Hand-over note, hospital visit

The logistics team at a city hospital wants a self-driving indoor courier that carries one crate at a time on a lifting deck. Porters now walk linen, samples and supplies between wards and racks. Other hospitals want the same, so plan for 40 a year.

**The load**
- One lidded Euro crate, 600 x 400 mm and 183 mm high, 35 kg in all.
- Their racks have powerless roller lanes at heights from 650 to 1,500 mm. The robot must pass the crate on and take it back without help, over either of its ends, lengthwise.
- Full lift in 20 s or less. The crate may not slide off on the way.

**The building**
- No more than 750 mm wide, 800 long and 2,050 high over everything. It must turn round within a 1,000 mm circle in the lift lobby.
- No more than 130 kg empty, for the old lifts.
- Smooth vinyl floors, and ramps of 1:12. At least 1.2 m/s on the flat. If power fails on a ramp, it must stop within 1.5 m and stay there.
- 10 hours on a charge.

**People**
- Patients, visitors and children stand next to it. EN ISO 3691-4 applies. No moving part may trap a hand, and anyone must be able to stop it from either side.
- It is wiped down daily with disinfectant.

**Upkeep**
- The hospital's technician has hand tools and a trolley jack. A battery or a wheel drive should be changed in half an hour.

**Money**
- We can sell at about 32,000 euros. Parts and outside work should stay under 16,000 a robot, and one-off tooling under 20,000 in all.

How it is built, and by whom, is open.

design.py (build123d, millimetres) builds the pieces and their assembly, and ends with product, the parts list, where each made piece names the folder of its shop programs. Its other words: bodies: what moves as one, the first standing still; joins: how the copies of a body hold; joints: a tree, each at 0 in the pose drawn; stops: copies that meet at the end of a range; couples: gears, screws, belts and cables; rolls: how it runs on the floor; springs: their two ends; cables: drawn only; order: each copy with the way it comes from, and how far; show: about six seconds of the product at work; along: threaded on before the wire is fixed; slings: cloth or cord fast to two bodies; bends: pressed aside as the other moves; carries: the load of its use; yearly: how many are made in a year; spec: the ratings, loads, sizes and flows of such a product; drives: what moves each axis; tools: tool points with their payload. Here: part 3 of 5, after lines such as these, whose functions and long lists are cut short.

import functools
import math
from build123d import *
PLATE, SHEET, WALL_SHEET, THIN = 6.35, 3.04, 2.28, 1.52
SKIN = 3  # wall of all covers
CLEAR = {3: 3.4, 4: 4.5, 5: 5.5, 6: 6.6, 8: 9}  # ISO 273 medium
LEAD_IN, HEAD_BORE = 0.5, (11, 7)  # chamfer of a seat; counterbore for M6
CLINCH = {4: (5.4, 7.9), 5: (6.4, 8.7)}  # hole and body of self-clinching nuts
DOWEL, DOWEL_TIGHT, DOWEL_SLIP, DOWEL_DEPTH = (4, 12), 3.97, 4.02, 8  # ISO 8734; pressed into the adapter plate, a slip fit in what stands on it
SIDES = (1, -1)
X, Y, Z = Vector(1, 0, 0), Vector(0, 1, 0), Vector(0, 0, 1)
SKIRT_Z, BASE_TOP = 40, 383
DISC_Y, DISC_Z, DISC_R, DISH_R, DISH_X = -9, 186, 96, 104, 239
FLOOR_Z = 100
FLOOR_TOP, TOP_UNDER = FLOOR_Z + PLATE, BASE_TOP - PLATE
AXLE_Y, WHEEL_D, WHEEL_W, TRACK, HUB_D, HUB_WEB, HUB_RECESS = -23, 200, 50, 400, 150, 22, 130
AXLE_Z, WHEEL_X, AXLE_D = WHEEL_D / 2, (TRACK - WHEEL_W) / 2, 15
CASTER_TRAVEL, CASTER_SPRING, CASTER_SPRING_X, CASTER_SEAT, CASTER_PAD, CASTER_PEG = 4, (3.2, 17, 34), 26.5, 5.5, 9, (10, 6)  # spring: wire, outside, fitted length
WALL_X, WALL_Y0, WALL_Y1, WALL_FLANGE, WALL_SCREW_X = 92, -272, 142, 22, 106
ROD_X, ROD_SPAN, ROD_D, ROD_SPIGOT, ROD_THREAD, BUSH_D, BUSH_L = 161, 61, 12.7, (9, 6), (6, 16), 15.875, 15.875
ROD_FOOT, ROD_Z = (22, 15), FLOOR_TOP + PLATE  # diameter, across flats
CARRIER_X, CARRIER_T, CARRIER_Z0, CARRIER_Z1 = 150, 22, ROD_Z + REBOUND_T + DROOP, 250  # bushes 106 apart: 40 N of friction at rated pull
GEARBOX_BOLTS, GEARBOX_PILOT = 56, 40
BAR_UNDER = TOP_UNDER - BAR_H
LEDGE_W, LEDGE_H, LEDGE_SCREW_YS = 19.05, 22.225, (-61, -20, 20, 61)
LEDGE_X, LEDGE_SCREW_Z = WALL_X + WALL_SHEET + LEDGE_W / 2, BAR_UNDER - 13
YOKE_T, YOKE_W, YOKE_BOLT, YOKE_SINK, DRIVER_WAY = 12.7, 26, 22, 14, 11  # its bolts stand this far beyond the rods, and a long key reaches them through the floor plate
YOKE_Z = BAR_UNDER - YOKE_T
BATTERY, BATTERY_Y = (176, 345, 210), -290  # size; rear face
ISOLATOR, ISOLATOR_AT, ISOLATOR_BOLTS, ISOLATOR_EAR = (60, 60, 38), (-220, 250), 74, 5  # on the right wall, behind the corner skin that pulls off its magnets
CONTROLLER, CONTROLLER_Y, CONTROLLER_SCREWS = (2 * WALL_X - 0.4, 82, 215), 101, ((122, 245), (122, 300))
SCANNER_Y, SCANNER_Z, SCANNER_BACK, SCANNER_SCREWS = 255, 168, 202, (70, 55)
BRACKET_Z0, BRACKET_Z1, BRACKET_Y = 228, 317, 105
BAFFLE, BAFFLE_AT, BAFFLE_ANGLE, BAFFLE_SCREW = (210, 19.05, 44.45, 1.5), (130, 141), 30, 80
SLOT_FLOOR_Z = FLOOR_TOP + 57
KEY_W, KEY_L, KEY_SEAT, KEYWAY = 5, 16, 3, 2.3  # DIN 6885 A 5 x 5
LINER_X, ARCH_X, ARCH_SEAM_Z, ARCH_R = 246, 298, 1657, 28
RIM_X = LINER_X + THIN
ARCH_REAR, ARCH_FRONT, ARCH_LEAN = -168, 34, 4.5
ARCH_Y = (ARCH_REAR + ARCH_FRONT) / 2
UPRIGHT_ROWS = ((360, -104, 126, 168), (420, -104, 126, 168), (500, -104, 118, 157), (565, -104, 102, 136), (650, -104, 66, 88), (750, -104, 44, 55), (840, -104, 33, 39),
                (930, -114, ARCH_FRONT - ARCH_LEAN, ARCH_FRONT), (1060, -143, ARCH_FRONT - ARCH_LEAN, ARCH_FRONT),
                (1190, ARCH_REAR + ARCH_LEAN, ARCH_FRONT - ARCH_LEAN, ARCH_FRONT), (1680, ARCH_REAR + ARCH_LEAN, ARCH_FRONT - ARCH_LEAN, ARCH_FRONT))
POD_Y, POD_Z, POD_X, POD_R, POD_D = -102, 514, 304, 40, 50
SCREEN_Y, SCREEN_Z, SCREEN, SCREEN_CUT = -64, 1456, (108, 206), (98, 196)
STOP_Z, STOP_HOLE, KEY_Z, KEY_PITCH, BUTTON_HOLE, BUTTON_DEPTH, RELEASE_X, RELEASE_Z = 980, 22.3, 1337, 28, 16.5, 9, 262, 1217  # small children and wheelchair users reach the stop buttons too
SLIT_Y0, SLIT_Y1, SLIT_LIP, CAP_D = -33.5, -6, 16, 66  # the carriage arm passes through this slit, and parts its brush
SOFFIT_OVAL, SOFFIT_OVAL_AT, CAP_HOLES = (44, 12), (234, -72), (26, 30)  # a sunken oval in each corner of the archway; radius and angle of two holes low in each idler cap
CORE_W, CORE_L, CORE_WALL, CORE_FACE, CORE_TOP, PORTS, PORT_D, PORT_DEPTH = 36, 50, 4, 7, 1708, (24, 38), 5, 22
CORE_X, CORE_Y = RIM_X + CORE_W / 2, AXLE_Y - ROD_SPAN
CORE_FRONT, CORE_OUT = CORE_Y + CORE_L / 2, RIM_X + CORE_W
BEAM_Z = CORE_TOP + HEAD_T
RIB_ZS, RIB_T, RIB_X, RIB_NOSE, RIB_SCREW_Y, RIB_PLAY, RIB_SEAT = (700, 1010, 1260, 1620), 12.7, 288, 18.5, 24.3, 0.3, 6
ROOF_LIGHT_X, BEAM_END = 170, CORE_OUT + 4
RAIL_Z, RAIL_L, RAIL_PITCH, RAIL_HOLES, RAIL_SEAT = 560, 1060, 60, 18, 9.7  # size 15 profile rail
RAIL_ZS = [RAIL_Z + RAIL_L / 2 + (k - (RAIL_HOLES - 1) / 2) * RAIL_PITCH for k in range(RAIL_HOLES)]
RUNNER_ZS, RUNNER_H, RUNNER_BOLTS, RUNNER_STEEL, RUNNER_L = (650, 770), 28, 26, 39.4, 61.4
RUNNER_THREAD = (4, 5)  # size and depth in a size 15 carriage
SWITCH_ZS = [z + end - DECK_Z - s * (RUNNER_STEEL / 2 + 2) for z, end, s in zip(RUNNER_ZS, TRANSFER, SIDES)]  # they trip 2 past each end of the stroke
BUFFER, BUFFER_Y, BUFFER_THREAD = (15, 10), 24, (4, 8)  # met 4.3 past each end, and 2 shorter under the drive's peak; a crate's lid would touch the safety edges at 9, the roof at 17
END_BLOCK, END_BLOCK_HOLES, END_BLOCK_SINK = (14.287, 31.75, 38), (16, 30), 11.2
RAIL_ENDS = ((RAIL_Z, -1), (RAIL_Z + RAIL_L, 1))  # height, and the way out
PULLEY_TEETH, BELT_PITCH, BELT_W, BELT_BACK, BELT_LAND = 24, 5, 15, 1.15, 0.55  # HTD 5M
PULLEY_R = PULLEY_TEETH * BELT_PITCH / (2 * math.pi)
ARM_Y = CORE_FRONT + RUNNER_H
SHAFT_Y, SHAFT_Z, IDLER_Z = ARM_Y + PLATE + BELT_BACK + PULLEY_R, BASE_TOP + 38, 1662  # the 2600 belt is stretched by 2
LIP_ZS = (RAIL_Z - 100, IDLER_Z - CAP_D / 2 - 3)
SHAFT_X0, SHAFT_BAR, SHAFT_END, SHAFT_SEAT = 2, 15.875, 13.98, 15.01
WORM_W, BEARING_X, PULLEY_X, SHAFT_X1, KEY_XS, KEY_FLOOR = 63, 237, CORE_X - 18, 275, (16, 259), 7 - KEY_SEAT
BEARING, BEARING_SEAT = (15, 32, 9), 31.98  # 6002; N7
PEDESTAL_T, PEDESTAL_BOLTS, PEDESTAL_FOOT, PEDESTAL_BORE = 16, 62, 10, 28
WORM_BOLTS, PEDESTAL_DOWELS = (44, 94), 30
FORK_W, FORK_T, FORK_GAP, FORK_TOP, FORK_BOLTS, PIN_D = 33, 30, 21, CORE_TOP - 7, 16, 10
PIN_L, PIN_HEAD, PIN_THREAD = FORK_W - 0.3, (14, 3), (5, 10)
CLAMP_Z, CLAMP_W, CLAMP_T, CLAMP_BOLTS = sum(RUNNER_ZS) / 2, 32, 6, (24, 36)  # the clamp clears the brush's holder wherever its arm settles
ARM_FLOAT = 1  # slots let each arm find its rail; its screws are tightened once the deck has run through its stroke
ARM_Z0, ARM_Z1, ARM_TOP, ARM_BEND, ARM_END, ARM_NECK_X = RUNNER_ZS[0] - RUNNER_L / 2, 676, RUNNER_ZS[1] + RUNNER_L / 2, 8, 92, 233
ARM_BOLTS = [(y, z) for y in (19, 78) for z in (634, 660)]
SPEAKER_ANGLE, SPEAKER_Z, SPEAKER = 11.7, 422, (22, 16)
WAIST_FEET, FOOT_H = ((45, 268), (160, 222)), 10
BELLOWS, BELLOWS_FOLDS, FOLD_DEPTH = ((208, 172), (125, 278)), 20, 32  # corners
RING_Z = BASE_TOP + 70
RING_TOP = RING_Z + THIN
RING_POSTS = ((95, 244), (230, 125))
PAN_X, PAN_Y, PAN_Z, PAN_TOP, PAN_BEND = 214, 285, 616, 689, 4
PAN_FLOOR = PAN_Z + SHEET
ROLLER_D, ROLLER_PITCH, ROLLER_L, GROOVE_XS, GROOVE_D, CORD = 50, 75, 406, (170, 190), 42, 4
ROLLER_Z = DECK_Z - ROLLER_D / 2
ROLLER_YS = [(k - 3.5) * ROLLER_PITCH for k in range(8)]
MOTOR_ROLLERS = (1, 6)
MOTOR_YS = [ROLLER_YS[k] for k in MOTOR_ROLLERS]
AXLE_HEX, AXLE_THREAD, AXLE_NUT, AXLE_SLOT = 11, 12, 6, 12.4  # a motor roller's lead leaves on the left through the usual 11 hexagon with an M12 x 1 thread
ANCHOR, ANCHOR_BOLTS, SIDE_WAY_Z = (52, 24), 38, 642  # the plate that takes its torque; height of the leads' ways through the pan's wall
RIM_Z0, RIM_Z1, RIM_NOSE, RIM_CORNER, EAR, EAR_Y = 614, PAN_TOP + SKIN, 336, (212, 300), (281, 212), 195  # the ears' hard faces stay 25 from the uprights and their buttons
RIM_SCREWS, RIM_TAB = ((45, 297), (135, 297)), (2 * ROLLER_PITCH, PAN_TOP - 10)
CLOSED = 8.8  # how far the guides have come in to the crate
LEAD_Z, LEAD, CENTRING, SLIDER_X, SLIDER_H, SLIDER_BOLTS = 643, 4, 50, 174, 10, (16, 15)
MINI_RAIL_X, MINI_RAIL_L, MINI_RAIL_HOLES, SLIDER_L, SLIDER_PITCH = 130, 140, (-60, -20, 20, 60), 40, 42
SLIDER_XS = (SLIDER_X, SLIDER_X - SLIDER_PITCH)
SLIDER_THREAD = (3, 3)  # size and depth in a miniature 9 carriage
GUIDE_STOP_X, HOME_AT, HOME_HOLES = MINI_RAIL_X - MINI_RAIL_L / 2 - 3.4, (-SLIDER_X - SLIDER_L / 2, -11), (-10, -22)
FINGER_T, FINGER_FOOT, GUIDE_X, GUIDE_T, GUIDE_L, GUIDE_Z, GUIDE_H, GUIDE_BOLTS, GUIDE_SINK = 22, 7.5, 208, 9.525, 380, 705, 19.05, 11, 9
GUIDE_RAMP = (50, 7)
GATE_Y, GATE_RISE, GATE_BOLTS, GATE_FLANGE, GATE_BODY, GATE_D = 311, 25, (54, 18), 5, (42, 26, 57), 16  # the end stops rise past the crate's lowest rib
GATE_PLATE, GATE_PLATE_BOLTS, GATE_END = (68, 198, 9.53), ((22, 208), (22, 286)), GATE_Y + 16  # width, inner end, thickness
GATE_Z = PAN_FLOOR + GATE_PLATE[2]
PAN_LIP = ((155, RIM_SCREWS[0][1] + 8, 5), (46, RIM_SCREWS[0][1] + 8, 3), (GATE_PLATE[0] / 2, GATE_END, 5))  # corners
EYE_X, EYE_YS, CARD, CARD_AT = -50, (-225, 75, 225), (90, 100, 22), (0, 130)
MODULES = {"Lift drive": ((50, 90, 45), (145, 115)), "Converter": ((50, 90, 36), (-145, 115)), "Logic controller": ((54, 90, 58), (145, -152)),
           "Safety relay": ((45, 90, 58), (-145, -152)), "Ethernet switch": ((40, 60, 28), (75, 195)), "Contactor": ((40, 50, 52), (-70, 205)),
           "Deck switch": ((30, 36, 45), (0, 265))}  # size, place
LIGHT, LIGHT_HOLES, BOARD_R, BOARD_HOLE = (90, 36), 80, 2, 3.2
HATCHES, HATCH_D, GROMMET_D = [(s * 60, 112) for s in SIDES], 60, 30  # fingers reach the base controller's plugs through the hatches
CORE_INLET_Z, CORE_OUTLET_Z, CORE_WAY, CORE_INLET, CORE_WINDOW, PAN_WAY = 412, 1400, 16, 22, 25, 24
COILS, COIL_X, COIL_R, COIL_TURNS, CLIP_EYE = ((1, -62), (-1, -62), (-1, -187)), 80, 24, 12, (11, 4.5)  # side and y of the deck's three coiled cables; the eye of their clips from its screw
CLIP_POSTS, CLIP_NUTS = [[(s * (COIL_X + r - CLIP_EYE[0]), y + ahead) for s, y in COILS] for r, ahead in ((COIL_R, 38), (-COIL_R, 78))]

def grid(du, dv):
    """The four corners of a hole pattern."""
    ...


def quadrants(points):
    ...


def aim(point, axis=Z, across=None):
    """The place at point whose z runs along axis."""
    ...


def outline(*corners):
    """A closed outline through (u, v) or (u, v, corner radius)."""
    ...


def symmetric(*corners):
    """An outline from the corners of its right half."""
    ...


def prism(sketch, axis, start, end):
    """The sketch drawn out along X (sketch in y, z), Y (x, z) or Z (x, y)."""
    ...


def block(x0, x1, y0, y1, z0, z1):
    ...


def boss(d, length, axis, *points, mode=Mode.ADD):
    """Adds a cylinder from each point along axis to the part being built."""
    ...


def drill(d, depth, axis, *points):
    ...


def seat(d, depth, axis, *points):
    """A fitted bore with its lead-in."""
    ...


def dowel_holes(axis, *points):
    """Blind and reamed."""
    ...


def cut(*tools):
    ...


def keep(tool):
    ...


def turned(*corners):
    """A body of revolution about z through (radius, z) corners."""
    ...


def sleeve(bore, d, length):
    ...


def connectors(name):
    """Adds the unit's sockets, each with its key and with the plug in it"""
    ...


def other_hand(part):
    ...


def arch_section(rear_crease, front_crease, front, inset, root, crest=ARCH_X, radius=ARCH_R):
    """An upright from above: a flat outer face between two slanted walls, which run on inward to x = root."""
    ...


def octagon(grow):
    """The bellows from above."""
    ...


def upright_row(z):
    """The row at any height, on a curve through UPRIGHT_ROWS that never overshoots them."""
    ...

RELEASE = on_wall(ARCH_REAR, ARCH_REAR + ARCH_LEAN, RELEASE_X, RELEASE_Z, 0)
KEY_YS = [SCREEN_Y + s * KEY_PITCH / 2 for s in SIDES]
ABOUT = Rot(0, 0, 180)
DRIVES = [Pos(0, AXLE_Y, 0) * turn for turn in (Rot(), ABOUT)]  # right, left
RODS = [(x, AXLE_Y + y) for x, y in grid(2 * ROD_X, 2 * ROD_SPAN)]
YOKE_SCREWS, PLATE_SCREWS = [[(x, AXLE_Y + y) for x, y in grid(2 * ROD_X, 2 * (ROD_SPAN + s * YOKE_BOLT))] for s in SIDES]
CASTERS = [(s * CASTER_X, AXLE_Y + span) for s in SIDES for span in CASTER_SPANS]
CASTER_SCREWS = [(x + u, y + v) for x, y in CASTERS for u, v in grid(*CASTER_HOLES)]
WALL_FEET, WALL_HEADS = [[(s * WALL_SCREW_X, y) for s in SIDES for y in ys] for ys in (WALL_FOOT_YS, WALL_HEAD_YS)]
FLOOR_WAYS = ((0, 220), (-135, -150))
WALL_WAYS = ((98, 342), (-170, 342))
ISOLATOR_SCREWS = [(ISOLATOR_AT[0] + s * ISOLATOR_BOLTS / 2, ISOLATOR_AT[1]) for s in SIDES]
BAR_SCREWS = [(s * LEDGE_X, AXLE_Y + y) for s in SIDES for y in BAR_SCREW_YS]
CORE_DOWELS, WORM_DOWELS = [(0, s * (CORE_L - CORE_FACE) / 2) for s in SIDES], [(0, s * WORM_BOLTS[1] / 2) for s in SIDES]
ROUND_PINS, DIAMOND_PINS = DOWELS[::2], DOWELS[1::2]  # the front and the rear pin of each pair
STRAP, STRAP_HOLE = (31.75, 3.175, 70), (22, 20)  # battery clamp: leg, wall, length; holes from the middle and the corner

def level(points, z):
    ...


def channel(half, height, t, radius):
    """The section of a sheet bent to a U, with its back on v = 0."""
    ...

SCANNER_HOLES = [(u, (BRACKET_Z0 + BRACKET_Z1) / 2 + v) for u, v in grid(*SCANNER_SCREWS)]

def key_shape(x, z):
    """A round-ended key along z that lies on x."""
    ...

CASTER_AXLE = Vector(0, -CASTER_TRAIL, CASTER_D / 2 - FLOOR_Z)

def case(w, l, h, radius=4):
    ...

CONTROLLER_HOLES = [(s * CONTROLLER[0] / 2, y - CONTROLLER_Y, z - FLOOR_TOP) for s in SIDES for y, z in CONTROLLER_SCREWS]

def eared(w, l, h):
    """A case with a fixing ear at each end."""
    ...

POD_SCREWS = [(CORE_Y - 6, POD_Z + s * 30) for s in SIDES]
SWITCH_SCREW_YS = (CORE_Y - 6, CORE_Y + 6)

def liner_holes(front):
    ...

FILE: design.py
def make_front_liner_right():
    """Follows the cover's front edge; its foot is screwed to the bellows ring."""
    x, y = RING_POSTS[1][0] - LINER_X, RING_POSTS[1][1]
    top, straight = IDLER_Z - 20, UPRIGHT_ROWS[7][0]
    with BuildSketch() as face:
        with BuildLine():
            edge = Spline(*[(upright_row(z)[2], z) for z in range(450, straight + 1, 40)])
            Polyline(edge @ 1, (ARCH_FRONT, top), (SLIT_Y1, top), (SLIT_Y1, 450), edge @ 0)
        make_face()
    with BuildPart() as liner:
        add(prism(outline((THIN, top), (THIN, RING_TOP, 2 * THIN), (x - 8, RING_TOP), (x - 8, RING_TOP + THIN), (0, RING_TOP + THIN, THIN), (0, top)), Y, -50, -ARCH_REAR - 10))
        keep(prism(face.sketch, X, -40, 10))
        drill(CAP_D + 5, THIN, X, (0, SHAFT_Y, IDLER_Z))
        drill(CLEAR[4], THIN, X, *liner_holes(True), *[(0, RIB_SCREW_Y, z) for z in RIB_ZS])
        drill(CLEAR[4], THIN, Z, (x, y, RING_TOP))
    return liner.part


def make_front_liner_left():
    return other_hand(make_front_liner_right())


def make_slit_lip():
    """The brush's holder; it grips the front liner's edge from both sides and hides the belt."""
    return prism(outline((-1, -SLIT_LIP), (THIN, -SLIT_LIP), (THIN, -4), (THIN + 1, -3), (THIN + 1, 10), (THIN, 10), (THIN, 0), (0, 0), (0, 10), (-1, 10)), Z, 0, LIP_ZS[1] - LIP_ZS[0])


def make_slit_brush():
    """The row of bristles, parted where the carriage arm stands."""
    tip = SLIT_Y0 - SLIT_Y1 + 0.2
    with BuildPart() as brush:
        add(block(0, THIN, tip, -SLIT_LIP, *LIP_ZS))
        cut(prism(outline((tip, ARM_Z0 - 10), (-SLIT_LIP - 2, ARM_Z0 - 1), (-SLIT_LIP - 2, ARM_TOP + 1), (tip, ARM_TOP + 10)), X, 0, THIN))
    return brush.part


def make_rib():
    """Reaches from the core round the carriage and the belt; it backs the cover and carries the front liner."""
    tail, foot = CORE_Y - 13, CORE_OUT + RIB_SEAT
    with BuildPart() as rib:
        with BuildSketch():
            add(arch_section(*UPRIGHT_ROWS[-1][1:], SKIN + RIB_PLAY, RIM_X - 5))
            add(outline((RIM_X, 60), (RIM_X, RIB_NOSE), (RIB_X, RIB_NOSE, 14), (RIB_X, CORE_FRONT + 3, 4), (CORE_OUT, CORE_FRONT - 2), (CORE_OUT, tail),
                        (foot, tail), (foot, CORE_Y + 13, 4), (310, CORE_Y + 33), (310, 60)), mode=Mode.INTERSECT)
        extrude(amount=RIB_T / 2, both=True)
        drill(CLEAR[4], RIB_SEAT, X, *[(CORE_OUT, y, 0) for y in SWITCH_SCREW_YS])
        drill(4, 9, X, (RIM_X, RIB_SCREW_Y, 0))
    return rib.part


def make_bellows_ring():
    with BuildPart() as ring:
        with BuildSketch():
            add(octagon(2))
            RectangleRounded(2 * (LINER_X - 0.5), -2 * (ARCH_REAR + 10), 3)
            add(octagon(-FOLD_DEPTH - 10), mode=Mode.SUBTRACT)
        extrude(amount=THIN)
        drill(CLEAR[4], THIN, Z, *level(quadrants(RING_POSTS), 0))
        drill(9, THIN, Z, *level(quadrants(WAIST_FEET), 0))  # a driver reaches the waist's screws through these
    return ring.part


def make_side_laser():
    """Its foot lies on the core, its waisted window stands out of the cover. x is up."""
    r = POD_D / 2
    with BuildPart() as laser:
        add(prism(symmetric((36, -18, 9), (36, 18, 9)), Z, 0, 4))
        add(turned((0, 4), (17, 4), (17, 12), (r - 5, 12), (r - 5, 16), (r, 16), (r, 28), (r - 4, 46), (r, 48), (r, 55, 3), (0, 55)))
        drill(CLEAR[4], 4, Z, *[(z - POD_Z, s * (y - POD_Y), 0) for y, z in POD_SCREWS for s in SIDES])
    return laser.part


def make_screen():
    with BuildPart() as screen:
        add([case(*SCREEN, 2.5, 7), Pos(0, 0, -10) * case(SCREEN_CUT[0] - 1, SCREEN_CUT[1] - 1, 10, 5)])
        cut(Pos(0, 0, 1.5) * case(90, 160, 1, 1))
        connectors("Screen")
    return screen.part


def make_screen_glass():
    return case(90, 160, 1, 1)


def make_stop_body():
    """Both contacts are inside the threaded barrel."""
    with BuildPart() as body:
        add(turned((0, -18), (11, -18), (11, 0), (14.5, 0), (14.5, 13, 1), (9.1, 13), (9.1, 6), (0, 6)))
        connectors("Stop body")
    return body.part


def make_stop_head():
    return turned((0, 11), (9, 11), (9, 19), (13, 19), (20, 29), (20, 38, 5), (0, 38))


def make_stop_ring():
    return sleeve(STOP_HOLE, 62, 1)


def make_stop_nut():
    return sleeve(22, 29, 6)


def make_button():
    return turned((0, -BUTTON_DEPTH), (8, -BUTTON_DEPTH), (8, 0), (10, 0), (10, 1.2), (9, 2), (6.5, 2), (6.5, 1), (6, 1), (6, 2.6), (0, 2.6))


def make_power_button():
    """Its raised collar keeps a passer-by from pressing it."""
    return turned((0, -BUTTON_DEPTH), (8, -BUTTON_DEPTH), (8, 0), (11, 0), (11, 6, 1), (8.5, 6), (8.5, 3), (8, 3), (8, 5.5), (0, 5.5))


def make_button_nut():
    return sleeve(16, 20, 3)


# ---------------------------------------------------------------- lift


def rail_section(play):
    return symmetric((7.5 + play, -play), (7.5 + play, 7), (5.5 + play, 9), (5.5 + play, 10.5), (7.5 + play, 12), (7.5 + play, 15 + play))


def make_rail():
    with BuildPart() as rail:
        add(prism(rail_section(0), Z, 0, RAIL_L))
        drill(CLEAR[4], 15, Y, *[(0, 0, z - RAIL_Z) for z in RAIL_ZS])
        drill(7.5, 6, Y, *[(0, RAIL_SEAT, z - RAIL_Z) for z in RAIL_ZS])
    return rail.part


RUNNER_HOLES = [(u, RUNNER_H, v) for u, v in grid(RUNNER_BOLTS, RUNNER_BOLTS)]


def make_runner():
    with BuildPart() as runner:
        add([block(-17, 17, 4.3, RUNNER_H, -RUNNER_STEEL / 2, RUNNER_STEEL / 2), block(-16.5, 16.5, 4.3, RUNNER_H - 1.5, -RUNNER_L / 2, RUNNER_L / 2)])
        cut(prism(rail_section(0.05), Z, -40, 40))
        drill(*RUNNER_THREAD, -Y, *RUNNER_HOLES)
    return runner.part


def make_end_block():
    """Butts on the rail's end, z = 0, and carries a buffer in the way of runner and carriage arm."""
    w, depth, h = END_BLOCK
    with BuildPart() as part:
        add(block(-w / 2, w / 2, 0, depth, 0, h))
        with Locations(*[aim((0, depth, z), Y) for z in END_BLOCK_HOLES]):
            CounterSinkHole(CLEAR[5] / 2, END_BLOCK_SINK / 2, depth, counter_sink_angle=90)
        drill(*BUFFER_THREAD, Z, (0, BUFFER_Y, 0))
    return part.part


def make_buffer():
    return turned((0, -6), (2, -6), (2, 0), (BUFFER[0] / 2, 0), (BUFFER[0] / 2, BUFFER[1], 1), (0, BUFFER[1]))


def make_limit_switch():
    """Flat inductive switch that looks at the side of a runner."""
    with BuildPart() as switch:
        add(Pos(0, 19, 0) * case(12, 62, 6, 1))
        drill(CLEAR[3], 6, Z, *[(0, y - CORE_Y, 0) for y in SWITCH_SCREW_YS])
    return switch.part


def make_lift_gearmotor():
    """Worm gearbox on feet, about its hollow shaft; motor, brake and encoder lie along y."""
    foot = BASE_TOP - SHAFT_Z
    with BuildPart() as unit:
        add(prism(symmetric((38, foot), (38, 60, 10)), X, -29, 29))
        add(Pos(0, 0, foot) * case(58, WORM_BOLTS[1] + 16, 6))
        add(aim((0, 38, 30), Y) * turned((0, 0), (15, 0), (15, 18), (28.5, 18), (28.5, 120), (27, 120), (27, 122), (28.5, 122), (28.5, 155), (22, 155), (22, 180, 4), (0, 180)))
        drill(25.1, 60, X, (-30, 0, 0))
        drill(CLEAR[6], 6, Z, *level(grid(*WORM_BOLTS), foot))
        drill(DOWEL_SLIP, 6, Z, *level(WORM_DOWELS, foot))
        add(block(-4, 4, 174, 177, 57, 72))  # with this lever over, the brake is off and a spanner on the hexagon winds the deck
        with BuildSketch(Plane(origin=(0, 218, 30), z_dir=Y)):
            RegularPolygon(5, 6, major_radius=False)
        extrude(amount=10)
        connectors("Lift gearmotor")
    return unit.part


def make_lift_output():
    h = WORM_W / 2
    with BuildPart() as quill:
        add(turned((7, -h), (15, -h), (15, -29.1), (12.5, -29.1), (12.5, 29.1), (15, 29.1), (15, h), (7, h)))
        cut(block(0, 7 + KEYWAY, -KEY_W / 2, KEY_W / 2, -h, h))
    return quill.part


SHAFT_INNER = ((SHAFT_END / 2 - 0.8, SHAFT_X0), (SHAFT_END / 2, SHAFT_X0 + 0.8), (SHAFT_END / 2, WORM_W / 2 + 0.2), (SHAFT_BAR / 2, WORM_W / 2 + 0.2))
SHAFT_OUTER = ((SHAFT_BAR / 2, BEARING_X), (SHAFT_SEAT / 2, BEARING_X), (SHAFT_SEAT / 2, PULLEY_X - 1), (SHAFT_END / 2, PULLEY_X), (SHAFT_END / 2, SHAFT_X1 - 0.8), (SHAFT_END / 2 - 0.8, SHAFT_X1))


def make_half_shaft():
    with BuildPart() as shaft:
        add(turned((0, SHAFT_X0), *SHAFT_INNER, *SHAFT_OUTER, (0, SHAFT_X1)))
        cut(*[key_shape(KEY_FLOOR, z) for z in KEY_XS])
    return shaft.part


def pedestal_outline():
    foot = BASE_TOP - SHAFT_Z
    return symmetric((PEDESTAL_BOLTS / 2 + 8, foot, 1), (PEDESTAL_BOLTS / 2 + 8, foot + PEDESTAL_FOOT, 2), (21, foot + PEDESTAL_FOOT, 5), (21, 21, 18))


def make_pedestal():
    with BuildPart() as pedestal:
        add(prism(pedestal_outline(), Z, 0, PEDESTAL_T))
        drill(PEDESTAL_BORE, PEDESTAL_T, Z, (0, 0, 0))
        seat(BEARING_SEAT, BEARING[2], -Z, (0, 0, PEDESTAL_T))  # N7 seat of the 6002 bearing
        drill(CLEAR[6], PEDESTAL_FOOT, Y, *[(s * PEDESTAL_BOLTS / 2, BASE_TOP - SHAFT_Z, PEDESTAL_T / 2) for s in SIDES])
        dowel_holes(Y, *[(s * PEDESTAL_DOWELS / 2, BASE_TOP - SHAFT_Z, PEDESTAL_T / 2) for s in SIDES])
    return pedestal.part


def make_bearing_inner():
    return sleeve(BEARING[0], 20.4, BEARING[2])


def make_bearing_outer():
    return sleeve(20.6, BEARING[1], BEARING[2])


def toothed_wheel(bore, half):
    """A flanged HTD 5M wheel about z = 0."""
    tip, face = PULLEY_R - BELT_LAND, BELT_W / 2 + 1
    with BuildPart() as wheel:
        add(turned((bore / 2, -half), (22, -half), (22, -face), (tip, -face), (tip, face), (22, face), (22, half), (bore / 2, half)))
        drill(3, 2 * face, Z, *[Vector(tip - 0.7, 0, -face).rotate(Axis.Z, (k + 0.5) * 360 / PULLEY_TEETH) for k in range(PULLEY_TEETH)])
    return wheel.part


def make_pulley():
    hub = CORE_X - PULLEY_X
    with BuildPart() as pulley:
        add([toothed_wheel(14, 10), Pos(0, 0, -hub) * sleeve(14, 30, hub - 10)])
        cut(block(0, 7 + KEYWAY, -KEY_W / 2, KEY_W / 2, -hub, 10))
        drill(4, 16, Y, (0, 0, 4 - hub))
    return pulley.part


def make_idler():
    return toothed_wheel(15.1, 9.8)


def make_idler_sleeve():
    h = FORK_GAP / 2 - 0.1
    return turned((PIN_D / 2, -h), (9, -h), (9, -9.9), (7.5, -9.9), (7.5, 9.9), (9, 9.9), (9, h), (PIN_D / 2, h))


def fork_outline():
    top = FORK_TOP - IDLER_Z
    return symmetric((FORK_GAP / 2, 27, 5), (FORK_GAP / 2, -13, 1), (FORK_W / 2, -13, 1), (FORK_W / 2, top, 1))


def make_idler_fork():
    """Two screws draw it up to tension the belt."""
    with BuildPart() as fork:
        add(prism(fork_outline(), Z, 0, FORK_T))
        for s in SIDES:
            seat(PIN_D, FORK_W / 2, X * -s, (s * FORK_W / 2, 0, FORK_T / 2))
        drill(6, 18, -Y, *[(0, FORK_TOP - IDLER_Z, (FORK_T + s * FORK_BOLTS) / 2) for s in SIDES])
    return fork.part


PIN_OUTSIDE = ((PIN_HEAD[0] / 2, -PIN_HEAD[1]), (PIN_HEAD[0] / 2, 0), (PIN_D / 2 - 0.015, 0), (PIN_D / 2 - 0.015, PIN_L - 0.6), (PIN_D / 2 - 0.6, PIN_L))


def make_idler_pin():
    with BuildPart() as pin:
        add(turned((0, -PIN_HEAD[1]), *PIN_OUTSIDE, (0, PIN_L)))
        drill(*PIN_THREAD, -Z, (0, 0, PIN_L))
    return pin.part

def make_idler_cap():
    """x is up."""
    radius, angle = CAP_HOLES
    with BuildPart() as cap:
        add(sleeve(CLEAR[5], CAP_D, SHEET))
        drill(CLEAR[4], SHEET, Z, *[(X * -radius).rotate(Axis.Z, s * angle) for s in SIDES])
    return cap.part


def make_lift_belt():
    span = IDLER_Z - SHAFT_Z
    with BuildSketch() as loop:
        with Locations((0, span / 2)):
            SlotCenterToCenter(span, 2 * (PULLEY_R + BELT_BACK), rotation=90)
            SlotCenterToCenter(span, 2 * (PULLEY_R - BELT_LAND), rotation=90, mode=Mode.SUBTRACT)
    return prism(loop.sketch, X, -BELT_W / 2, BELT_W / 2)


def make_belt_clamp():
    """Its slots are one tooth long, so that it finds the belt's teeth with the deck level."""
    with BuildPart() as clamp:
        add(case(CLAMP_W, 54, CLAMP_T, 1))
        cut(block(-BELT_W / 2 - 0.5, BELT_W / 2 + 0.5, -30, 30, 0, BELT_BACK + BELT_LAND))
        drill(3, BELT_W + 1, X, *[(-BELT_W / 2 - 0.5, k * BELT_PITCH, BELT_BACK + BELT_LAND + 0.6) for k in range(-4, 5)])
        with BuildSketch():
            with Locations(*grid(*CLAMP_BOLTS)):
                SlotCenterToCenter(BELT_PITCH, CLEAR[4], rotation=90)
        extrude(amount=CLAMP_T, mode=Mode.SUBTRACT)
    return clamp.part


RUNNER_SCREWS = [(CORE_X + u, z + v) for z in RUNNER_ZS for u, v in grid(RUNNER_BOLTS, RUNNER_BOLTS)]
CLAMP_SCREWS = [(CORE_X + u, CLAMP_Z + v) for u, v in grid(*CLAMP_BOLTS)]


def make_carriage_arm_right():
    x, y, edge = PAN_X + PLATE, ARM_Y + PLATE, CORE_OUT + 2
    with BuildPart() as arm:
        add(prism(outline((edge, ARM_Y), (PAN_X, ARM_Y, ARM_BEND + PLATE), (PAN_X, ARM_END), (x, ARM_END), (x, y, ARM_BEND), (edge, y)), Z, ARM_Z0, ARM_TOP))
        cut(prism(outline((200, ARM_Z1), (ARM_NECK_X, ARM_Z1, 3), (ARM_NECK_X, ARM_TOP), (200, ARM_TOP)), Y, -50, 120))
        with BuildSketch(Plane.XZ.offset(-y)):
            with Locations(*RUNNER_SCREWS):
                SlotCenterToCenter(2 * ARM_FLOAT, CLEAR[4])
        extrude(amount=PLATE, mode=Mode.SUBTRACT)
        drill(4, PLATE, Y, *[(u, ARM_Y, z) for u, z in CLAMP_SCREWS])
        drill(6, PLATE, X, *[(PAN_X, v, z) for v, z in ARM_BOLTS])
        cut(prism(Pos(ROLLER_YS[4], ROLLER_Z) * symmetric((8, -8, 6), (8, 20)), X, PAN_X, x))  # room for a roller's screw
    return arm.part


def make_carriage_arm_left():
    return other_hand(make_carriage_arm_right())


# ---------------------------------------------------------------- deck

MINI_RAIL_SCREWS = [(s * (MINI_RAIL_X + x), 0) for s in SIDES for x in MINI_RAIL_HOLES]
GUIDE_STOPS, HOME_SCREWS = [(s * GUIDE_STOP_X, 0) for s in SIDES], [(HOME_AT[0], HOME_AT[1] + y) for y in HOME_HOLES]
FINGER_SCREWS = [(x + u, v) for x in SLIDER_XS for u, v in grid(*SLIDER_BOLTS)]
EYE_SCREWS = [(EYE_X + s * 10, y) for y in EYE_YS for s in SIDES]
GATE_SCREWS = [(x, s * GATE_Y + y) for s in SIDES for x, y in grid(*GATE_BOLTS)]
CARD_SCREWS = [(CARD_AT[0], CARD_AT[1] + s * (CARD[1] / 2 + 6)) for s in SIDES]
CENTRING_SCREWS = [(0, s * 24) for s in SIDES]
PAN_WAYS = ((-135, -150), (-135, 150), (COIL_R - COIL_X, -ROLLER_PITCH))
SIDE_WAY_YS = [k * ROLLER_PITCH for k in (-3, 3, -1)]
ANCHOR_SCREW_YS = [y + s * ANCHOR_BOLTS / 2 for y in MOTOR_YS for s in SIDES]
LEAD_CLIPS = [(-175, y + math.copysign(CLIP_EYE[0], y)) for y in SIDE_WAY_YS[:2]]


def make_deck_pan():
    slot = Pos(0, ROLLER_D / 2) * SlotCenterToCenter(ROLLER_D, AXLE_SLOT, rotation=90)
    with BuildPart() as pan:
        add(prism(channel(PAN_X, PAN_TOP - PAN_Z, SHEET, PAN_BEND), Y, -PAN_Y, PAN_Y))
        add(prism(symmetric(*[(x, -y, r) for x, y, r in PAN_LIP[::-1]], *PAN_LIP), Z, 0, SHEET))
        drill(CLEAR[6], 2 * PAN_X, X, *[(-PAN_X, y, z - PAN_Z) for y, z in ARM_BOLTS + [(y, ROLLER_Z) for y in ROLLER_YS]])
        drill(CLEAR[4], 2 * PAN_X, X, *[(-PAN_X, s * RIM_TAB[0], RIM_TAB[1] - PAN_Z) for s in SIDES])
        cut(block(-300, 300, -FINGER_T / 2 - 2, FINGER_T / 2 + 2, ARM_Z1 - PAN_Z, 100))
        cut(*[prism(Pos(y, ROLLER_Z - PAN_Z) * slot, X, -PAN_X, SHEET - PAN_X) for y in MOTOR_YS])  # the motor rollers drop in from above
        drill(CLEAR[5], SHEET, X, *[(-PAN_X, y, ROLLER_Z - PAN_Z) for y in ANCHOR_SCREW_YS])
        drill(CORE_WAY, SHEET, X, *[(-PAN_X, y, SIDE_WAY_Z - PAN_Z) for y in SIDE_WAY_YS])
        cut(*[prism(outline((s * PAN_Y, 55), (s * PAN_Y, 80), (s * (PAN_Y - 25), 80)), X, -300, 300) for s in SIDES])
        for d, points in ((CLINCH[4][0], quadrants(RIM_SCREWS) + CARD_SCREWS + CENTRING_SCREWS + CLIP_NUTS + LEAD_CLIPS), (CLEAR[5], quadrants(GATE_PLATE_BOLTS)),
                          (3, MINI_RAIL_SCREWS + EYE_SCREWS + GUIDE_STOPS + HOME_SCREWS), (28, [(0, 0)]), (PAN_WAY, PAN_WAYS)):
            drill(d, SHEET, Z, *level(points, 0))
    return pan.part


def roller_tube(end_bore):
    r, h, floor = ROLLER_D / 2, ROLLER_L / 2, (GROOVE_D - CORD) / 2
    grooves = [c for x in GROOVE_XS for c in ((r, x - 3), (floor, x - 2.3, 2), (floor, x + 2.3, 2), (r, x + 3))]
    hub = GROOVE_XS[0] - 8
    return turned((end_bore / 2, -h), (r, -h, 1.5), *grooves, (r, h, 1.5), (end_bore / 2, h), (end_bore / 2, hub), (r - 1.5, hub), (r - 1.5, 15 - h), (end_bore / 2, 15 - h))


def make_roller():
    return roller_tube(12.1)


def make_motor_roller():
    return roller_tube(12.1)


def make_roller_axle():
    h, end = ROLLER_L / 2 + 0.2, PAN_X - SHEET
    half = [(6, h), (8, h), (8, end), (3, end), (3, end - 14), (0, end - 14)]
    return turned(*half, *[(r, -z) for r, z in half[::-1]])


def make_roller_motor():
    """The stator on its axle; the hexagon starts at a shoulder that bears on the torque plate."""
    shoulder, tip = 2 * SHEET - PAN_X, -PAN_X - AXLE_NUT
    with BuildPart() as motor:
        add(make_roller_axle())
        boss(44, 230, Z, (0, 0, 20 - ROLLER_L / 2))
        drill(ROLLER_D, SHEET, -Z, (0, 0, shoulder))
        with BuildSketch(Plane.XY.offset(tip)):
            RegularPolygon(AXLE_HEX / 2, 6, major_radius=False)
            Circle(AXLE_THREAD / 2, mode=Mode.INTERSECT)
        extrude(amount=shoulder - tip)
        boss(AXLE_HEX - 1, 20, Z, (0, 0, shoulder))
    return motor.part


def make_torque_plate():
    with BuildPart() as plate:
        with BuildSketch():
            RectangleRounded(*ANCHOR[::-1], 4)
            RegularPolygon(AXLE_HEX / 2 + 0.1, 6, major_radius=False, mode=Mode.SUBTRACT)
        extrude(amount=SHEET)
        drill(5, SHEET, Z, *[(0, s * ANCHOR_BOLTS / 2, 0) for s in SIDES])
    return plate.part


def make_round_belt():
    with BuildSketch() as loop:
        SlotCenterToCenter(ROLLER_PITCH, GROOVE_D)
    path = loop.sketch.face().outer_wire()
    with BuildPart() as belt:
        with BuildSketch(Plane(origin=path @ 0, z_dir=path % 0)):
            Circle(CORD / 2)
        sweep(path=path)
    return belt.part


def make_roller_card():
    with BuildPart() as card:
        add(eared(*CARD))
        connectors("Roller card")
    return card.part


def make_home_sensor():
    """Sees the left guide's outer carriage when the guides are open."""
    with BuildPart() as sensor:
        add(block(-4, 4, -28, 0, 0, 8))
        drill(CLEAR[3], 8, Z, *[(0, y, 0) for y in HOME_HOLES])
    return sensor.part


def make_crate_sensor():
    with BuildPart() as sensor:
        add(case(30, 14, 17, 1))
        boss(9, 3, Z, (0, 0, 17))
        drill(CLEAR[3], 17, Z, *[(s * 10, 0, 0) for s in SIDES])
    return sensor.part


def make_stop_plate():
    """Spreads the crate's knock on an end stop over the pan's floor."""
    w, inner, t = GATE_PLATE
    with BuildPart() as plate:
        add(prism(symmetric((w / 2, inner, 5), (w / 2, GATE_END, 5)), Z, 0, t))
        drill(5, t, Z, *[(s * x, y, 0) for x, y in GATE_PLATE_BOLTS for s in SIDES])
        drill(5, t, Z, *[(x, GATE_Y + y, 0) for x, y in grid(*GATE_BOLTS)])
    return plate.part


def make_stopper():
    """Conveyor stopper: the housing guides the bolt in two bushes and holds its motor, driver and end sensors."""
    with BuildPart() as stopper:
        add([case(GATE_PLATE[0], 2 * (GATE_END - GATE_Y), GATE_FLANGE, 5), case(*GATE_BODY)])
        drill(GATE_D + 0.06, GATE_BODY[2], Z, (0, 0, 2))
        drill(CLEAR[5], GATE_FLANGE, Z, *level(grid(*GATE_BOLTS), 0))
        connectors("Stopper")
    return stopper.part


def make_stopper_bolt():
    """Raised, 30 of it stay in the bushes; a knock of 800 N bends it by 55 MPa."""
    top = RIM_Z1 - 1 - GATE_Z
    return turned((0, 2), (GATE_D / 2, 2), (GATE_D / 2, top, 1), (0, top))


def make_mini_rail():
    half = MINI_RAIL_L / 2
    with BuildPart() as rail:
        add(block(-half, half, -4.5, 4.5, 0, 6.5))
        cut(*[block(-half, half, s * 4.5 - 0.8, s * 4.5 + 0.8, 3.5, 5) for s in SIDES])
        for d, z in ((3.5, 0), (6, 3)):
            drill(d, 7, Z, *[(x, 0, z) for x in MINI_RAIL_HOLES])
    return rail.part


def make_slider():
    with BuildPart() as slider:
        add(block(-20, 20, -10, 10, 2, SLIDER_H))
        cut(block(-20, 20, -4.55, 4.55, 0, 6.55))
        add([block(-20, 20, s * 4.55 - 0.8, s * 4.55 + 0.8, 3.55, 4.95) for s in SIDES])
        drill(*SLIDER_THREAD, -Z, *level(grid(*SLIDER_BOLTS), SLIDER_H))
    return slider.part


FINGER_Z = PAN_FLOOR + SLIDER_H
NUT_X, NUT_L, NUT_D = 194, 14, 10


def finger_outline():
    """About the middle of the outer slider's top; it is cranked over the pan's side."""
    back, top = GUIDE_X + GUIDE_T, GUIDE_Z + GUIDE_H
    corners = ((SLIDER_XS[1] - 14, FINGER_Z, 1), (NUT_X + NUT_L, FINGER_Z, 1), (NUT_X + NUT_L, ARM_Z1 + 3, 3.5), (back + 9, ARM_Z1 + 3, 1), (back + 9, top, 1), (back, top, 1),
               (back, PAN_TOP + 1, 3.5), (NUT_X, PAN_TOP + 1, 3), (NUT_X, FINGER_Z + FINGER_FOOT, 3.5), (SLIDER_XS[1] - 14, FINGER_Z + FINGER_FOOT, 1))
    return outline(*[(x - SLIDER_X, z - FINGER_Z, r) for x, z, r in corners])


def make_centring_finger():
    with BuildPart() as finger:
        add(prism(finger_outline(), Z, 0, FINGER_T))
        drill(CLEAR[3], FINGER_FOOT, Y, *[(x - SLIDER_X, 0, FINGER_T / 2 + y) for x, y in FINGER_SCREWS])
        drill(NUT_D, NUT_L + 4, -X, (NUT_X + NUT_L - SLIDER_X, LEAD_Z - FINGER_Z, FINGER_T / 2))
        drill(4, 9, X, *[(GUIDE_X + GUIDE_T - SLIDER_X, GUIDE_Z + GUIDE_H / 2 - FINGER_Z, (FINGER_T + s * GUIDE_BOLTS) / 2) for s in SIDES])
    return finger.part


def make_centring_guide():
    """A skewed crate that bears with 100 N at the end of its flat bends it by 0.8."""
    with BuildPart() as guide:
        add(prism(symmetric((GUIDE_L / 2 - GUIDE_RAMP[0], 0), (GUIDE_L / 2, GUIDE_RAMP[1]), (GUIDE_L / 2, GUIDE_T)), Z, 0, GUIDE_H))
        with Locations(*[aim((s * GUIDE_BOLTS / 2, 0, GUIDE_H / 2), -Y) for s in SIDES]):
            CounterSinkHole(CLEAR[4] / 2, GUIDE_SINK / 2, GUIDE_T, counter_sink_angle=90)
    return guide.part


def make_centring_motor():
    """Worm gearbox on the pan; the motor hangs through it."""
    with BuildPart() as unit:
        add(eared(26, 36, 20))
        add(case(26, 24, LEAD_Z - PAN_FLOOR + 10))
        boss(25, 45, -Z, (0, 0, 0))
        drill(6.1, 30, X, (-15, 0, LEAD_Z - PAN_FLOOR))
    return unit.part


def make_lead_screw():
    half = [(3, 13.1), (5, 13.1), (5, 17), (3, 17), (3, NUT_X + NUT_L), (0, NUT_X + NUT_L)]
    return turned(*half, *[(r, -z) for r, z in half[::-1]])


def make_lead_nut():
    return sleeve(6.1, NUT_D + 0.03, NUT_L)


def make_speaker():
    """Oval, with a pierced grille."""
    with BuildPart() as speaker:
        with BuildSketch():
            Ellipse(*SPEAKER)
        extrude(amount=-9)
        boss(22, 16, -Z, (0, 0, 0))
        drill(2.4, 1, -Z, *[(4 * i, 4 * k, 0) for i in range(-4, 5) for k in range(-3, 4) if math.hypot(4 * i / SPEAKER[0], 4 * k / SPEAKER[1]) < 0.8])
    return speaker.part


# ---------------------------------------------------------------- fasteners


@functools.cache
def fastener(name):
    """A screw or thin nut by its standard name; a screw's head bears on z = 0."""
    kind, size = name.split()
    d, length = (*map(float, size.lstrip("M").split("x")), 0)[:2]
    r = d / 2
    if kind == "ISO4035":
        flats, height = {6: (10, 3.2), 12: (18, AXLE_NUT)}[d]
        with BuildPart() as nut:
            with BuildSketch():
                RegularPolygon(flats / 2, 6, major_radius=False)
                Circle(r, mode=Mode.SUBTRACT)
            extrude(amount=height)
        return nut.part
    cap, button = 0.75 * d + 0.5, min(0.95 * d, 0.875 * d + 0.4 * (d < 6))
    head = {"ISO4762": [(r, 0), (cap, 0), (cap, 0.9 * d), (cap - 0.1 * d, d), (0, d)], "ISO7380": [(r, 0), (button, 0), (button, 0.1 * d), (0.75 * d, 0.35 * d), (0.4 * d, 0.55 * d), (0, 0.55 * d)],
            "ISO10642": [(r, -0.62 * d), (1.12 * d, 0), (0, 0)], "ISO4026": [(r, 0), (0, 0)], "TAPPING": [(r, 0), (0.95 * d, 0), (0.95 * d, 0.45 * d), (0.6 * d, 0.8 * d), (0, 0.8 * d)]}[kind]
    with BuildPart() as screw:
        add(turned((0, -length), (0.78 * r, -length), (r, 0.12 * d - length), *head))
        with BuildSketch(Plane.XY.offset(head[-1][1])):
            RegularPolygon(0.3 * d, 6, major_radius=False)
        extrude(amount=-0.35 * d, mode=Mode.SUBTRACT)
    return screw.part


# ---------------------------------------------------------------- where the copies stand

HERE, ROOF = Location(), Pos(0, ARCH_Y, 0)
BOTH = (HERE, ABOUT)
GUIDES = [turn * Pos(-CLOSED, 0, 0) for turn in BOTH]
SHAFTS = [Pos(0, SHAFT_Y, SHAFT_Z) * turn * aim((0, 0, 0), X, Z) for turn in BOTH]
CARRIERS = [at * aim((CARRIER_X, 0, AXLE_Z), X, Y) for at in DRIVES]
WHEELS = [at * aim((WHEEL_X, 0, AXLE_Z), X, Z) for at in DRIVES]
DISCS = [aim((s * (DISH_X - SKIN), DISC_Y, DISC_Z), X * s, Y * s) for s in SIDES]
STOPS = [aim((s * (ARCH_X + 1), CORE_Y, STOP_Z), X * s) for s in SIDES]
ISOLATOR_PLACE = aim((WALL_X + WALL_SHEET, *ISOLATOR_AT), X, Z)
BUTTONS = [aim((ARCH_X, y, KEY_Z), X) for y in KEY_YS] + [aim(*[(s * v.X, v.Y, v.Z) for v in RELEASE]) for s in SIDES]  # on, off, and the two brake releases
IDLERS = [aim((s * CORE_X, SHAFT_Y, IDLER_Z), X * -s, Z) for s in SIDES]
ROLLERS = [aim((0, y, ROLLER_Z), X, Z) for y in ROLLER_YS]
FREE_ROLLERS = [k for k in range(len(ROLLERS)) if k not in MOTOR_ROLLERS]
ROUND_BELTS = ((0, 1), (2, 1), (3, 2), (7, 6), (5, 6), (4, 5))  # the driven and the driving roller
ROOF_POSTS = [(s * ROOF_LIGHT_X + k * LIGHT_HOLES / 2, CORE_Y) for s in SIDES for k in SIDES]
CLIPS = [aim((x, y, z), way, X * math.copysign(1, -x)) for points, z, way in ((CLIP_POSTS, RING_Z, Z), (CLIP_NUTS, PAN_Z, -Z)) for x, y in points]
CLIPS += [aim((x, y, PAN_FLOOR), Z, Y * math.copysign(1, y)) for x, y in LEAD_CLIPS]
END_BLOCKS = [aim((s * CORE_X, CORE_FRONT, z), Z * way, X * way) for s in SIDES for z, way in RAIL_ENDS]
CASTER_SEATS = [CASTER_AXLE + (x + s * CASTER_SPRING_X, y, FLOOR_Z + CASTER_SEAT) for x, y in CASTERS for s in SIDES]
SWITCHES = [(-1, SWITCH_ZS[0]), (-1, SWITCH_ZS[1]), (1, RUNNER_ZS[0])]  # the two ends of the stroke, and the height for travel
CORE_OUTLETS = ((1, RELEASE_Z + 20), (1, SWITCH_ZS[0] + 30), (-1, RELEASE_Z + 20), (-1, SWITCH_ZS[0] + 30), (-1, SWITCH_ZS[1] - 30))
BEAM_TOP, SLOT_CEILING_Z = BEAM_Z + CORE_W, SLOT_FLOOR_Z + THIN + BAFFLE[2]


def standing(points, z, axis=Z):
    return [aim((x, y, z), axis, X) for x, y in points]


def shifted(places, *offsets):
    return [at * Pos(*offset) for at in places for offset in offsets]


def flipped(places):
    return [at * Rot(180, 0, 0) for at in places]


def on_both_sides(x, points, way=1):
    """Along x, outward (way 1) or inward, at (y, z) points; the right side first."""
    return [aim((s * x, y, z), X * (s * way), Z) for s in SIDES for y, z in points]


WHITE, GREY, BLACK, BLUE = "#e9e8e2 paint", "#aeaca8 paint", "#111113 paint", "#2a78ff plastic"
AL, AL_SHEET, DARK = "aluminium 6061-T6", "aluminium 5052-H32", "black plastic"


def made(material, finish, places):
    return {"material": material, "finish": finish}, places


def bought(name, material, finish, grams, places, **more):
    return {"bought": name, "material": material, "finish": finish, "grams": grams, **more}, places


def standard(name, places):
    return {"bought": name}, places


def threads(d, depth, axis, points, male=False, pitch=None):
    pitch = pitch or {3: 0.5, 4: 0.7, 5: 0.8, 6: 1}[d]
    return [{"male": male, "d": d, "pitch": pitch, "from": list(p), "to": list(Vector(p) + axis * depth)} for p in points]


def post(d, length, grams, places):
    return bought(f"hexagon standoff M{d} x {length:.0f}, male-female", "steel", "zinc steel", grams, places, threads=threads(d, 6, -Z, [(0, 0, 0)], True) + threads(d, 2.4 * d, -Z, [(0, 0, length)]))


def electric(name, sold_as, finish, grams):
    return bought(sold_as, "PC", finish, grams, standing([MODULES[name][1]], BASE_TOP))


WHEEL_DRIVE = "brushless right-angle gear motor 24 V 200 W, 30:1, with spring brake of 13 N m at the output, Hall sensors and encoder"
LIFT_DRIVE = "brushless worm gear motor 24 V 150 W, 60:1, hollow shaft 14, with spring brake, hand release, winding hexagon and multi-turn encoder"
CENTRING_DRIVE = "worm gear motor 24 V 10 W with encoder, left- and right-hand lead screw 6 x 4 and nuts"
MOTOR_ROLLER = "motor roller 50 x 406, 24 V 35 W, planetary gear 20:1, Hall sensors, two grooves, lead through an 11 hexagon axle"
FREE_ROLLER = "conveyor roller 50 x 406 on sealed ball bearings, two grooves"
CASTER = "spring-loaded plate swivel castor, polyurethane wheel 75, height 100, plate 60 x 90, 130 kg, spring travel 4 from 745 to 1290 N"
RAIL, MINI_RAIL = "profile rail 15 with two carriages, 1060 long, 11.4 kN", "profile rail miniature 9 with two long carriages, 140 long, 2.55 kN"
STOP, IDLER = "emergency stop button 22 mm, 40 mm head, twist release, 2 NC, one-piece body 18 deep with a four-pole socket", "idler pulley HTD 5M, 24 teeth, 15 mm belt, on two ball bearings, bore 10"
SCANNER = "safety laser scanner 24 V 8 W, 250 degrees"
MAIN_SWITCH = "battery isolator switch 48 V 100 A, quarter turn, lockable with a padlock"
SCREEN_UNIT = "touch display 7 inch, 10 deep, 5 V 4 W, USB-C"
BRUSH = "strip brush, bristles 11 long, bonded to an aluminium edge profile for 1.5 sheet"
SOFT_EDGE = "safety edge 12 x 16, self-adhesive, switches at 25 N"
STOPPER = "electric stopper actuator 24 V 8 W with gear motor, driver and two end sensors, hardened bolt 16, stroke 25, for 50 kg at 0.3 m/s"
AXLE_THREADS = [t for s in SIDES for t in threads(6, 14, Z * -s, [(0, 0, s * (PAN_X - SHEET))])]

# Each piece: what it is, and the places of its copies. Machine screws go in with medium thread locker
PIECES = {
    "Floor plate": made(AL, BLACK, [Pos(0, 0, FLOOR_Z)]),
    "Wall right": made(AL_SHEET, "aluminium", [Pos(WALL_X, 0, FLOOR_TOP)]),
    "Wall left": made(AL_SHEET, "aluminium", [Pos(-WALL_X, 0, FLOOR_TOP)]),
    "Clinch nut": standard("CLINCH M5", standing(WALL_HEADS, TOP_UNDER - WALL_SHEET, -Z)),
    "Wall foot screw": standard("ISO4762 M5x8", standing(WALL_FEET, FLOOR_TOP + WALL_SHEET)),
    "Wall head screw": standard("ISO7380 M5x12", standing(WALL_HEADS, BASE_TOP)),
    "Ledge": made(AL, "aluminium", standing([(s * LEDGE_X, AXLE_Y) for s in SIDES], BAR_UNDER)),
    "Ledge screw": standard("ISO7380 M6x16", on_both_sides(WALL_X, [(AXLE_Y + y, LEDGE_SCREW_Z) for y in LEDGE_SCREW_YS], -1)),
    "Load bar": made(AL, "aluminium", standing([(0, AXLE_Y + s * ROD_SPAN) for s in SIDES], BAR_UNDER)),
    "Bar screw": standard("ISO4762 M6x50", standing(BAR_SCREWS, BASE_TOP)),
    "Adapter plate": made(AL, "aluminium", [Pos(0, 0, TOP_UNDER)]),
    "Plate screw": standard("ISO4762 M6x20", standing(PLATE_SCREWS, BASE_TOP)),
    "Dowel": bought("dowel pin ISO 8734 4 x 12", "steel", "ground steel", 1.2, standing(ROUND_PINS, BASE_TOP)),
    "Diamond pin": bought("diamond locating pin, hardened, shank 4 m6 x 6, head 3.96 x 6", "steel", "ground steel", 0.9, standing(DIAMOND_PINS, BASE_TOP)),
    "Grommet": bought("rubber grommet for a 30 hole", "rubber", "black rubber", 6, standing(FLOOR_WAYS, FLOOR_Z)),
    "Hatch grommet": bought("rubber grommet for a 60 hole", "rubber", "black rubber", 10, standing(HATCHES, TOP_UNDER)),
    "Wall grommet": bought("rubber grommet for a 30 hole in thin sheet", "rubber", "black rubber", 2, on_both_sides(WALL_X, WALL_WAYS)),
    "Caster plate": bought(CASTER, "zinc steel", "zinc steel", 122, standing(CASTERS, FLOOR_Z)),
    "Caster fork": bought(CASTER, "zinc steel", "zinc steel", 236, standing(CASTERS, FLOOR_Z)),
    "Caster axle": bought(CASTER, "zinc steel", "zinc steel", 77, [Pos(CASTER_AXLE + (x, y, FLOOR_Z)) for x, y in CASTERS]),
    "Caster spring": bought("compression spring, wire 3.2, outer 17, free length 39.5, 6 coils, 67.7 N/mm, ends ground", "spring steel", "zinc steel", 21, [Pos(p) for p in CASTER_SEATS]),
    "Caster wheel": bought(CASTER, "rubber", "dark grey plastic", 87, [aim(CASTER_AXLE + (x, y, FLOOR_Z), X) for x, y in CASTERS]),
    "Caster screw": standard("ISO7380 M6x10", standing(CASTER_SCREWS, FLOOR_Z - 2.5, -Z)),
    "Guide rod": made("hardened shaft steel", "ground steel", standing(RODS, ROD_Z)),
    "Rod foot": made(AL, "aluminium", standing(RODS, FLOOR_TOP)),
    "Spring yoke": made(AL, "aluminium", shifted(DRIVES, (ROD_X, 0, YOKE_Z))),
    "Yoke screw": standard("ISO4762 M6x25", standing(YOKE_SCREWS, YOKE_Z, -Z)),
    "Rod washer": standard("ISO7089 M6", standing(RODS, FLOOR_Z, -Z)),
    "Rod foot screw": standard("ISO4762 M6x20", standing(RODS, FLOOR_Z - 1.6, -Z)),
    "Rod head screw": standard("ISO10642 M6x20", standing(RODS, BAR_UNDER - YOKE_SINK / 2 + 1.12 * ROD_THREAD[0])),
    "Rebound washer": bought("rubber washer 13 x 22 x 4", "rubber", "black rubber", 1.2, standing(RODS, ROD_Z)),
    "Suspension spring": made("spring steel", "blackened steel", standing(RODS, CARRIER_Z1)),
    "Drive carrier": made(AL, "aluminium", CARRIERS),
    "Guide bush": bought("sintered bronze bush 1/2 x 5/8 x 5/8", "sintered bronze", "bronze", 8, standing(RODS, CARRIER_Z0) + standing(RODS, CARRIER_Z1, -Z)),
    "Wheel gearmotor": bought(WHEEL_DRIVE, "aluminium", BLACK, 3000, CARRIERS, threads=threads(6, 12, -Z, level(grid(GEARBOX_BOLTS, GEARBOX_BOLTS), 0))),
    "Wheel shaft": bought(WHEEL_DRIVE, "steel", "steel", 180, WHEELS, threads=threads(6, 16, -Z, [(0, 0, HUB_WEB - 0.5)])),
    "Gearmotor screw": standard("ISO4762 M6x25", shifted(CARRIERS, *level(grid(GEARBOX_BOLTS, GEARBOX_BOLTS), CARRIER_T - HEAD_BORE[1]))),
    "Key": bought("parallel key DIN 6885 A 5 x 5 x 16", "steel C45", "steel", 3, shifted(WHEELS, (AXLE_D / 2 - KEY_SEAT, 0, HUB_WEB / 2)) + shifted(SHAFTS, *[(KEY_FLOOR, 0, z) for z in KEY_XS])),
    "Wheel hub": made(AL, "aluminium", WHEELS),
    "Tyre": bought("foam-filled non-marking tyre 200 x 50 for a 150 rim", "rubber", "dark grey rubber", 600, WHEELS),
    "Hub washer": bought("large washer 6.4 x 24 x 2", "steel", "zinc steel", 6.5, shifted(WHEELS, (0, 0, HUB_WEB))),
    "Hub screw": standard("ISO4762 M6x16", shifted(WHEELS, (0, 0, HUB_WEB + 2))),
    "Battery": bought("LiFePO4 battery 25.6 V 72 Ah with protection board, fuse and thermistor", "ABS", "dark grey plastic", 19000, [Pos(0, BATTERY_Y, FLOOR_TOP)],
                      threads=threads(5, 10, Y, [(s * STRAP_HOLE[0], 0, STRAP_HOLE[1]) for s in SIDES])),
    "Battery clamp": made(AL, "aluminium", [Pos(0, BATTERY_Y, FLOOR_TOP) * ABOUT]),
    "Battery screw": standard("ISO4762 M5x10", standing([(s * STRAP_HOLE[0], BATTERY_Y - STRAP_HOLE[1]) for s in SIDES], FLOOR_TOP + STRAP[1])
                              + standing([(s * STRAP_HOLE[0], BATTERY_Y - STRAP[1]) for s in SIDES], FLOOR_TOP + STRAP_HOLE[1], -Y)),
    "Isolator": bought(MAIN_SWITCH, "PA6", DARK, 190, [ISOLATOR_PLACE]),
    "Isolator knob": bought(MAIN_SWITCH, "PA6", "#b8281c plastic", 25, shifted([ISOLATOR_PLACE], (0, 0, ISOLATOR[2]))),
    "Isolator nut": standard("CLINCH M5", [aim((WALL_X, y, z), -X) for y, z in ISOLATOR_SCREWS]),
    "Isolator screw": standard("ISO4762 M5x10", [aim((WALL_X + WALL_SHEET + ISOLATOR_EAR, y, z), X) for y, z in ISOLATOR_SCREWS]),
    "Base controller": bought("mobile robot controller 24 V 40 W: computer, gyroscope, radio, 60 A main relay with on and off inputs, two 25 A motor drivers with two-channel safe torque off and safely limited speed",
                              "aluminium", "aluminium", 4500, [Pos(0, CONTROLLER_Y, FLOOR_TOP)], threads=[t for p in CONTROLLER_HOLES for t in threads(5, 10, X * math.copysign(1, -p[0]), [p])]),
    "Scanner bracket": made(AL_SHEET, "aluminium", [Pos(0, SCANNER_BACK, BRACKET_Z0)]),
    "Controller screw": standard("ISO4762 M5x12", on_both_sides(WALL_X + 2 * WALL_SHEET, CONTROLLER_SCREWS)),
    "Safety laser": bought(SCANNER, "aluminium", "#d9a820 paint", 1100, [Pos(0, SCANNER_Y, SCANNER_Z)], threads=threads(5, 10, Y, [(x, SCANNER_BACK - SCANNER_Y, z - SCANNER_Z) for x, z in SCANNER_HOLES])),
    "Safety laser hood": bought(SCANNER, "PC", DARK, 100, [Pos(0, SCANNER_Y, SCANNER_Z)]),
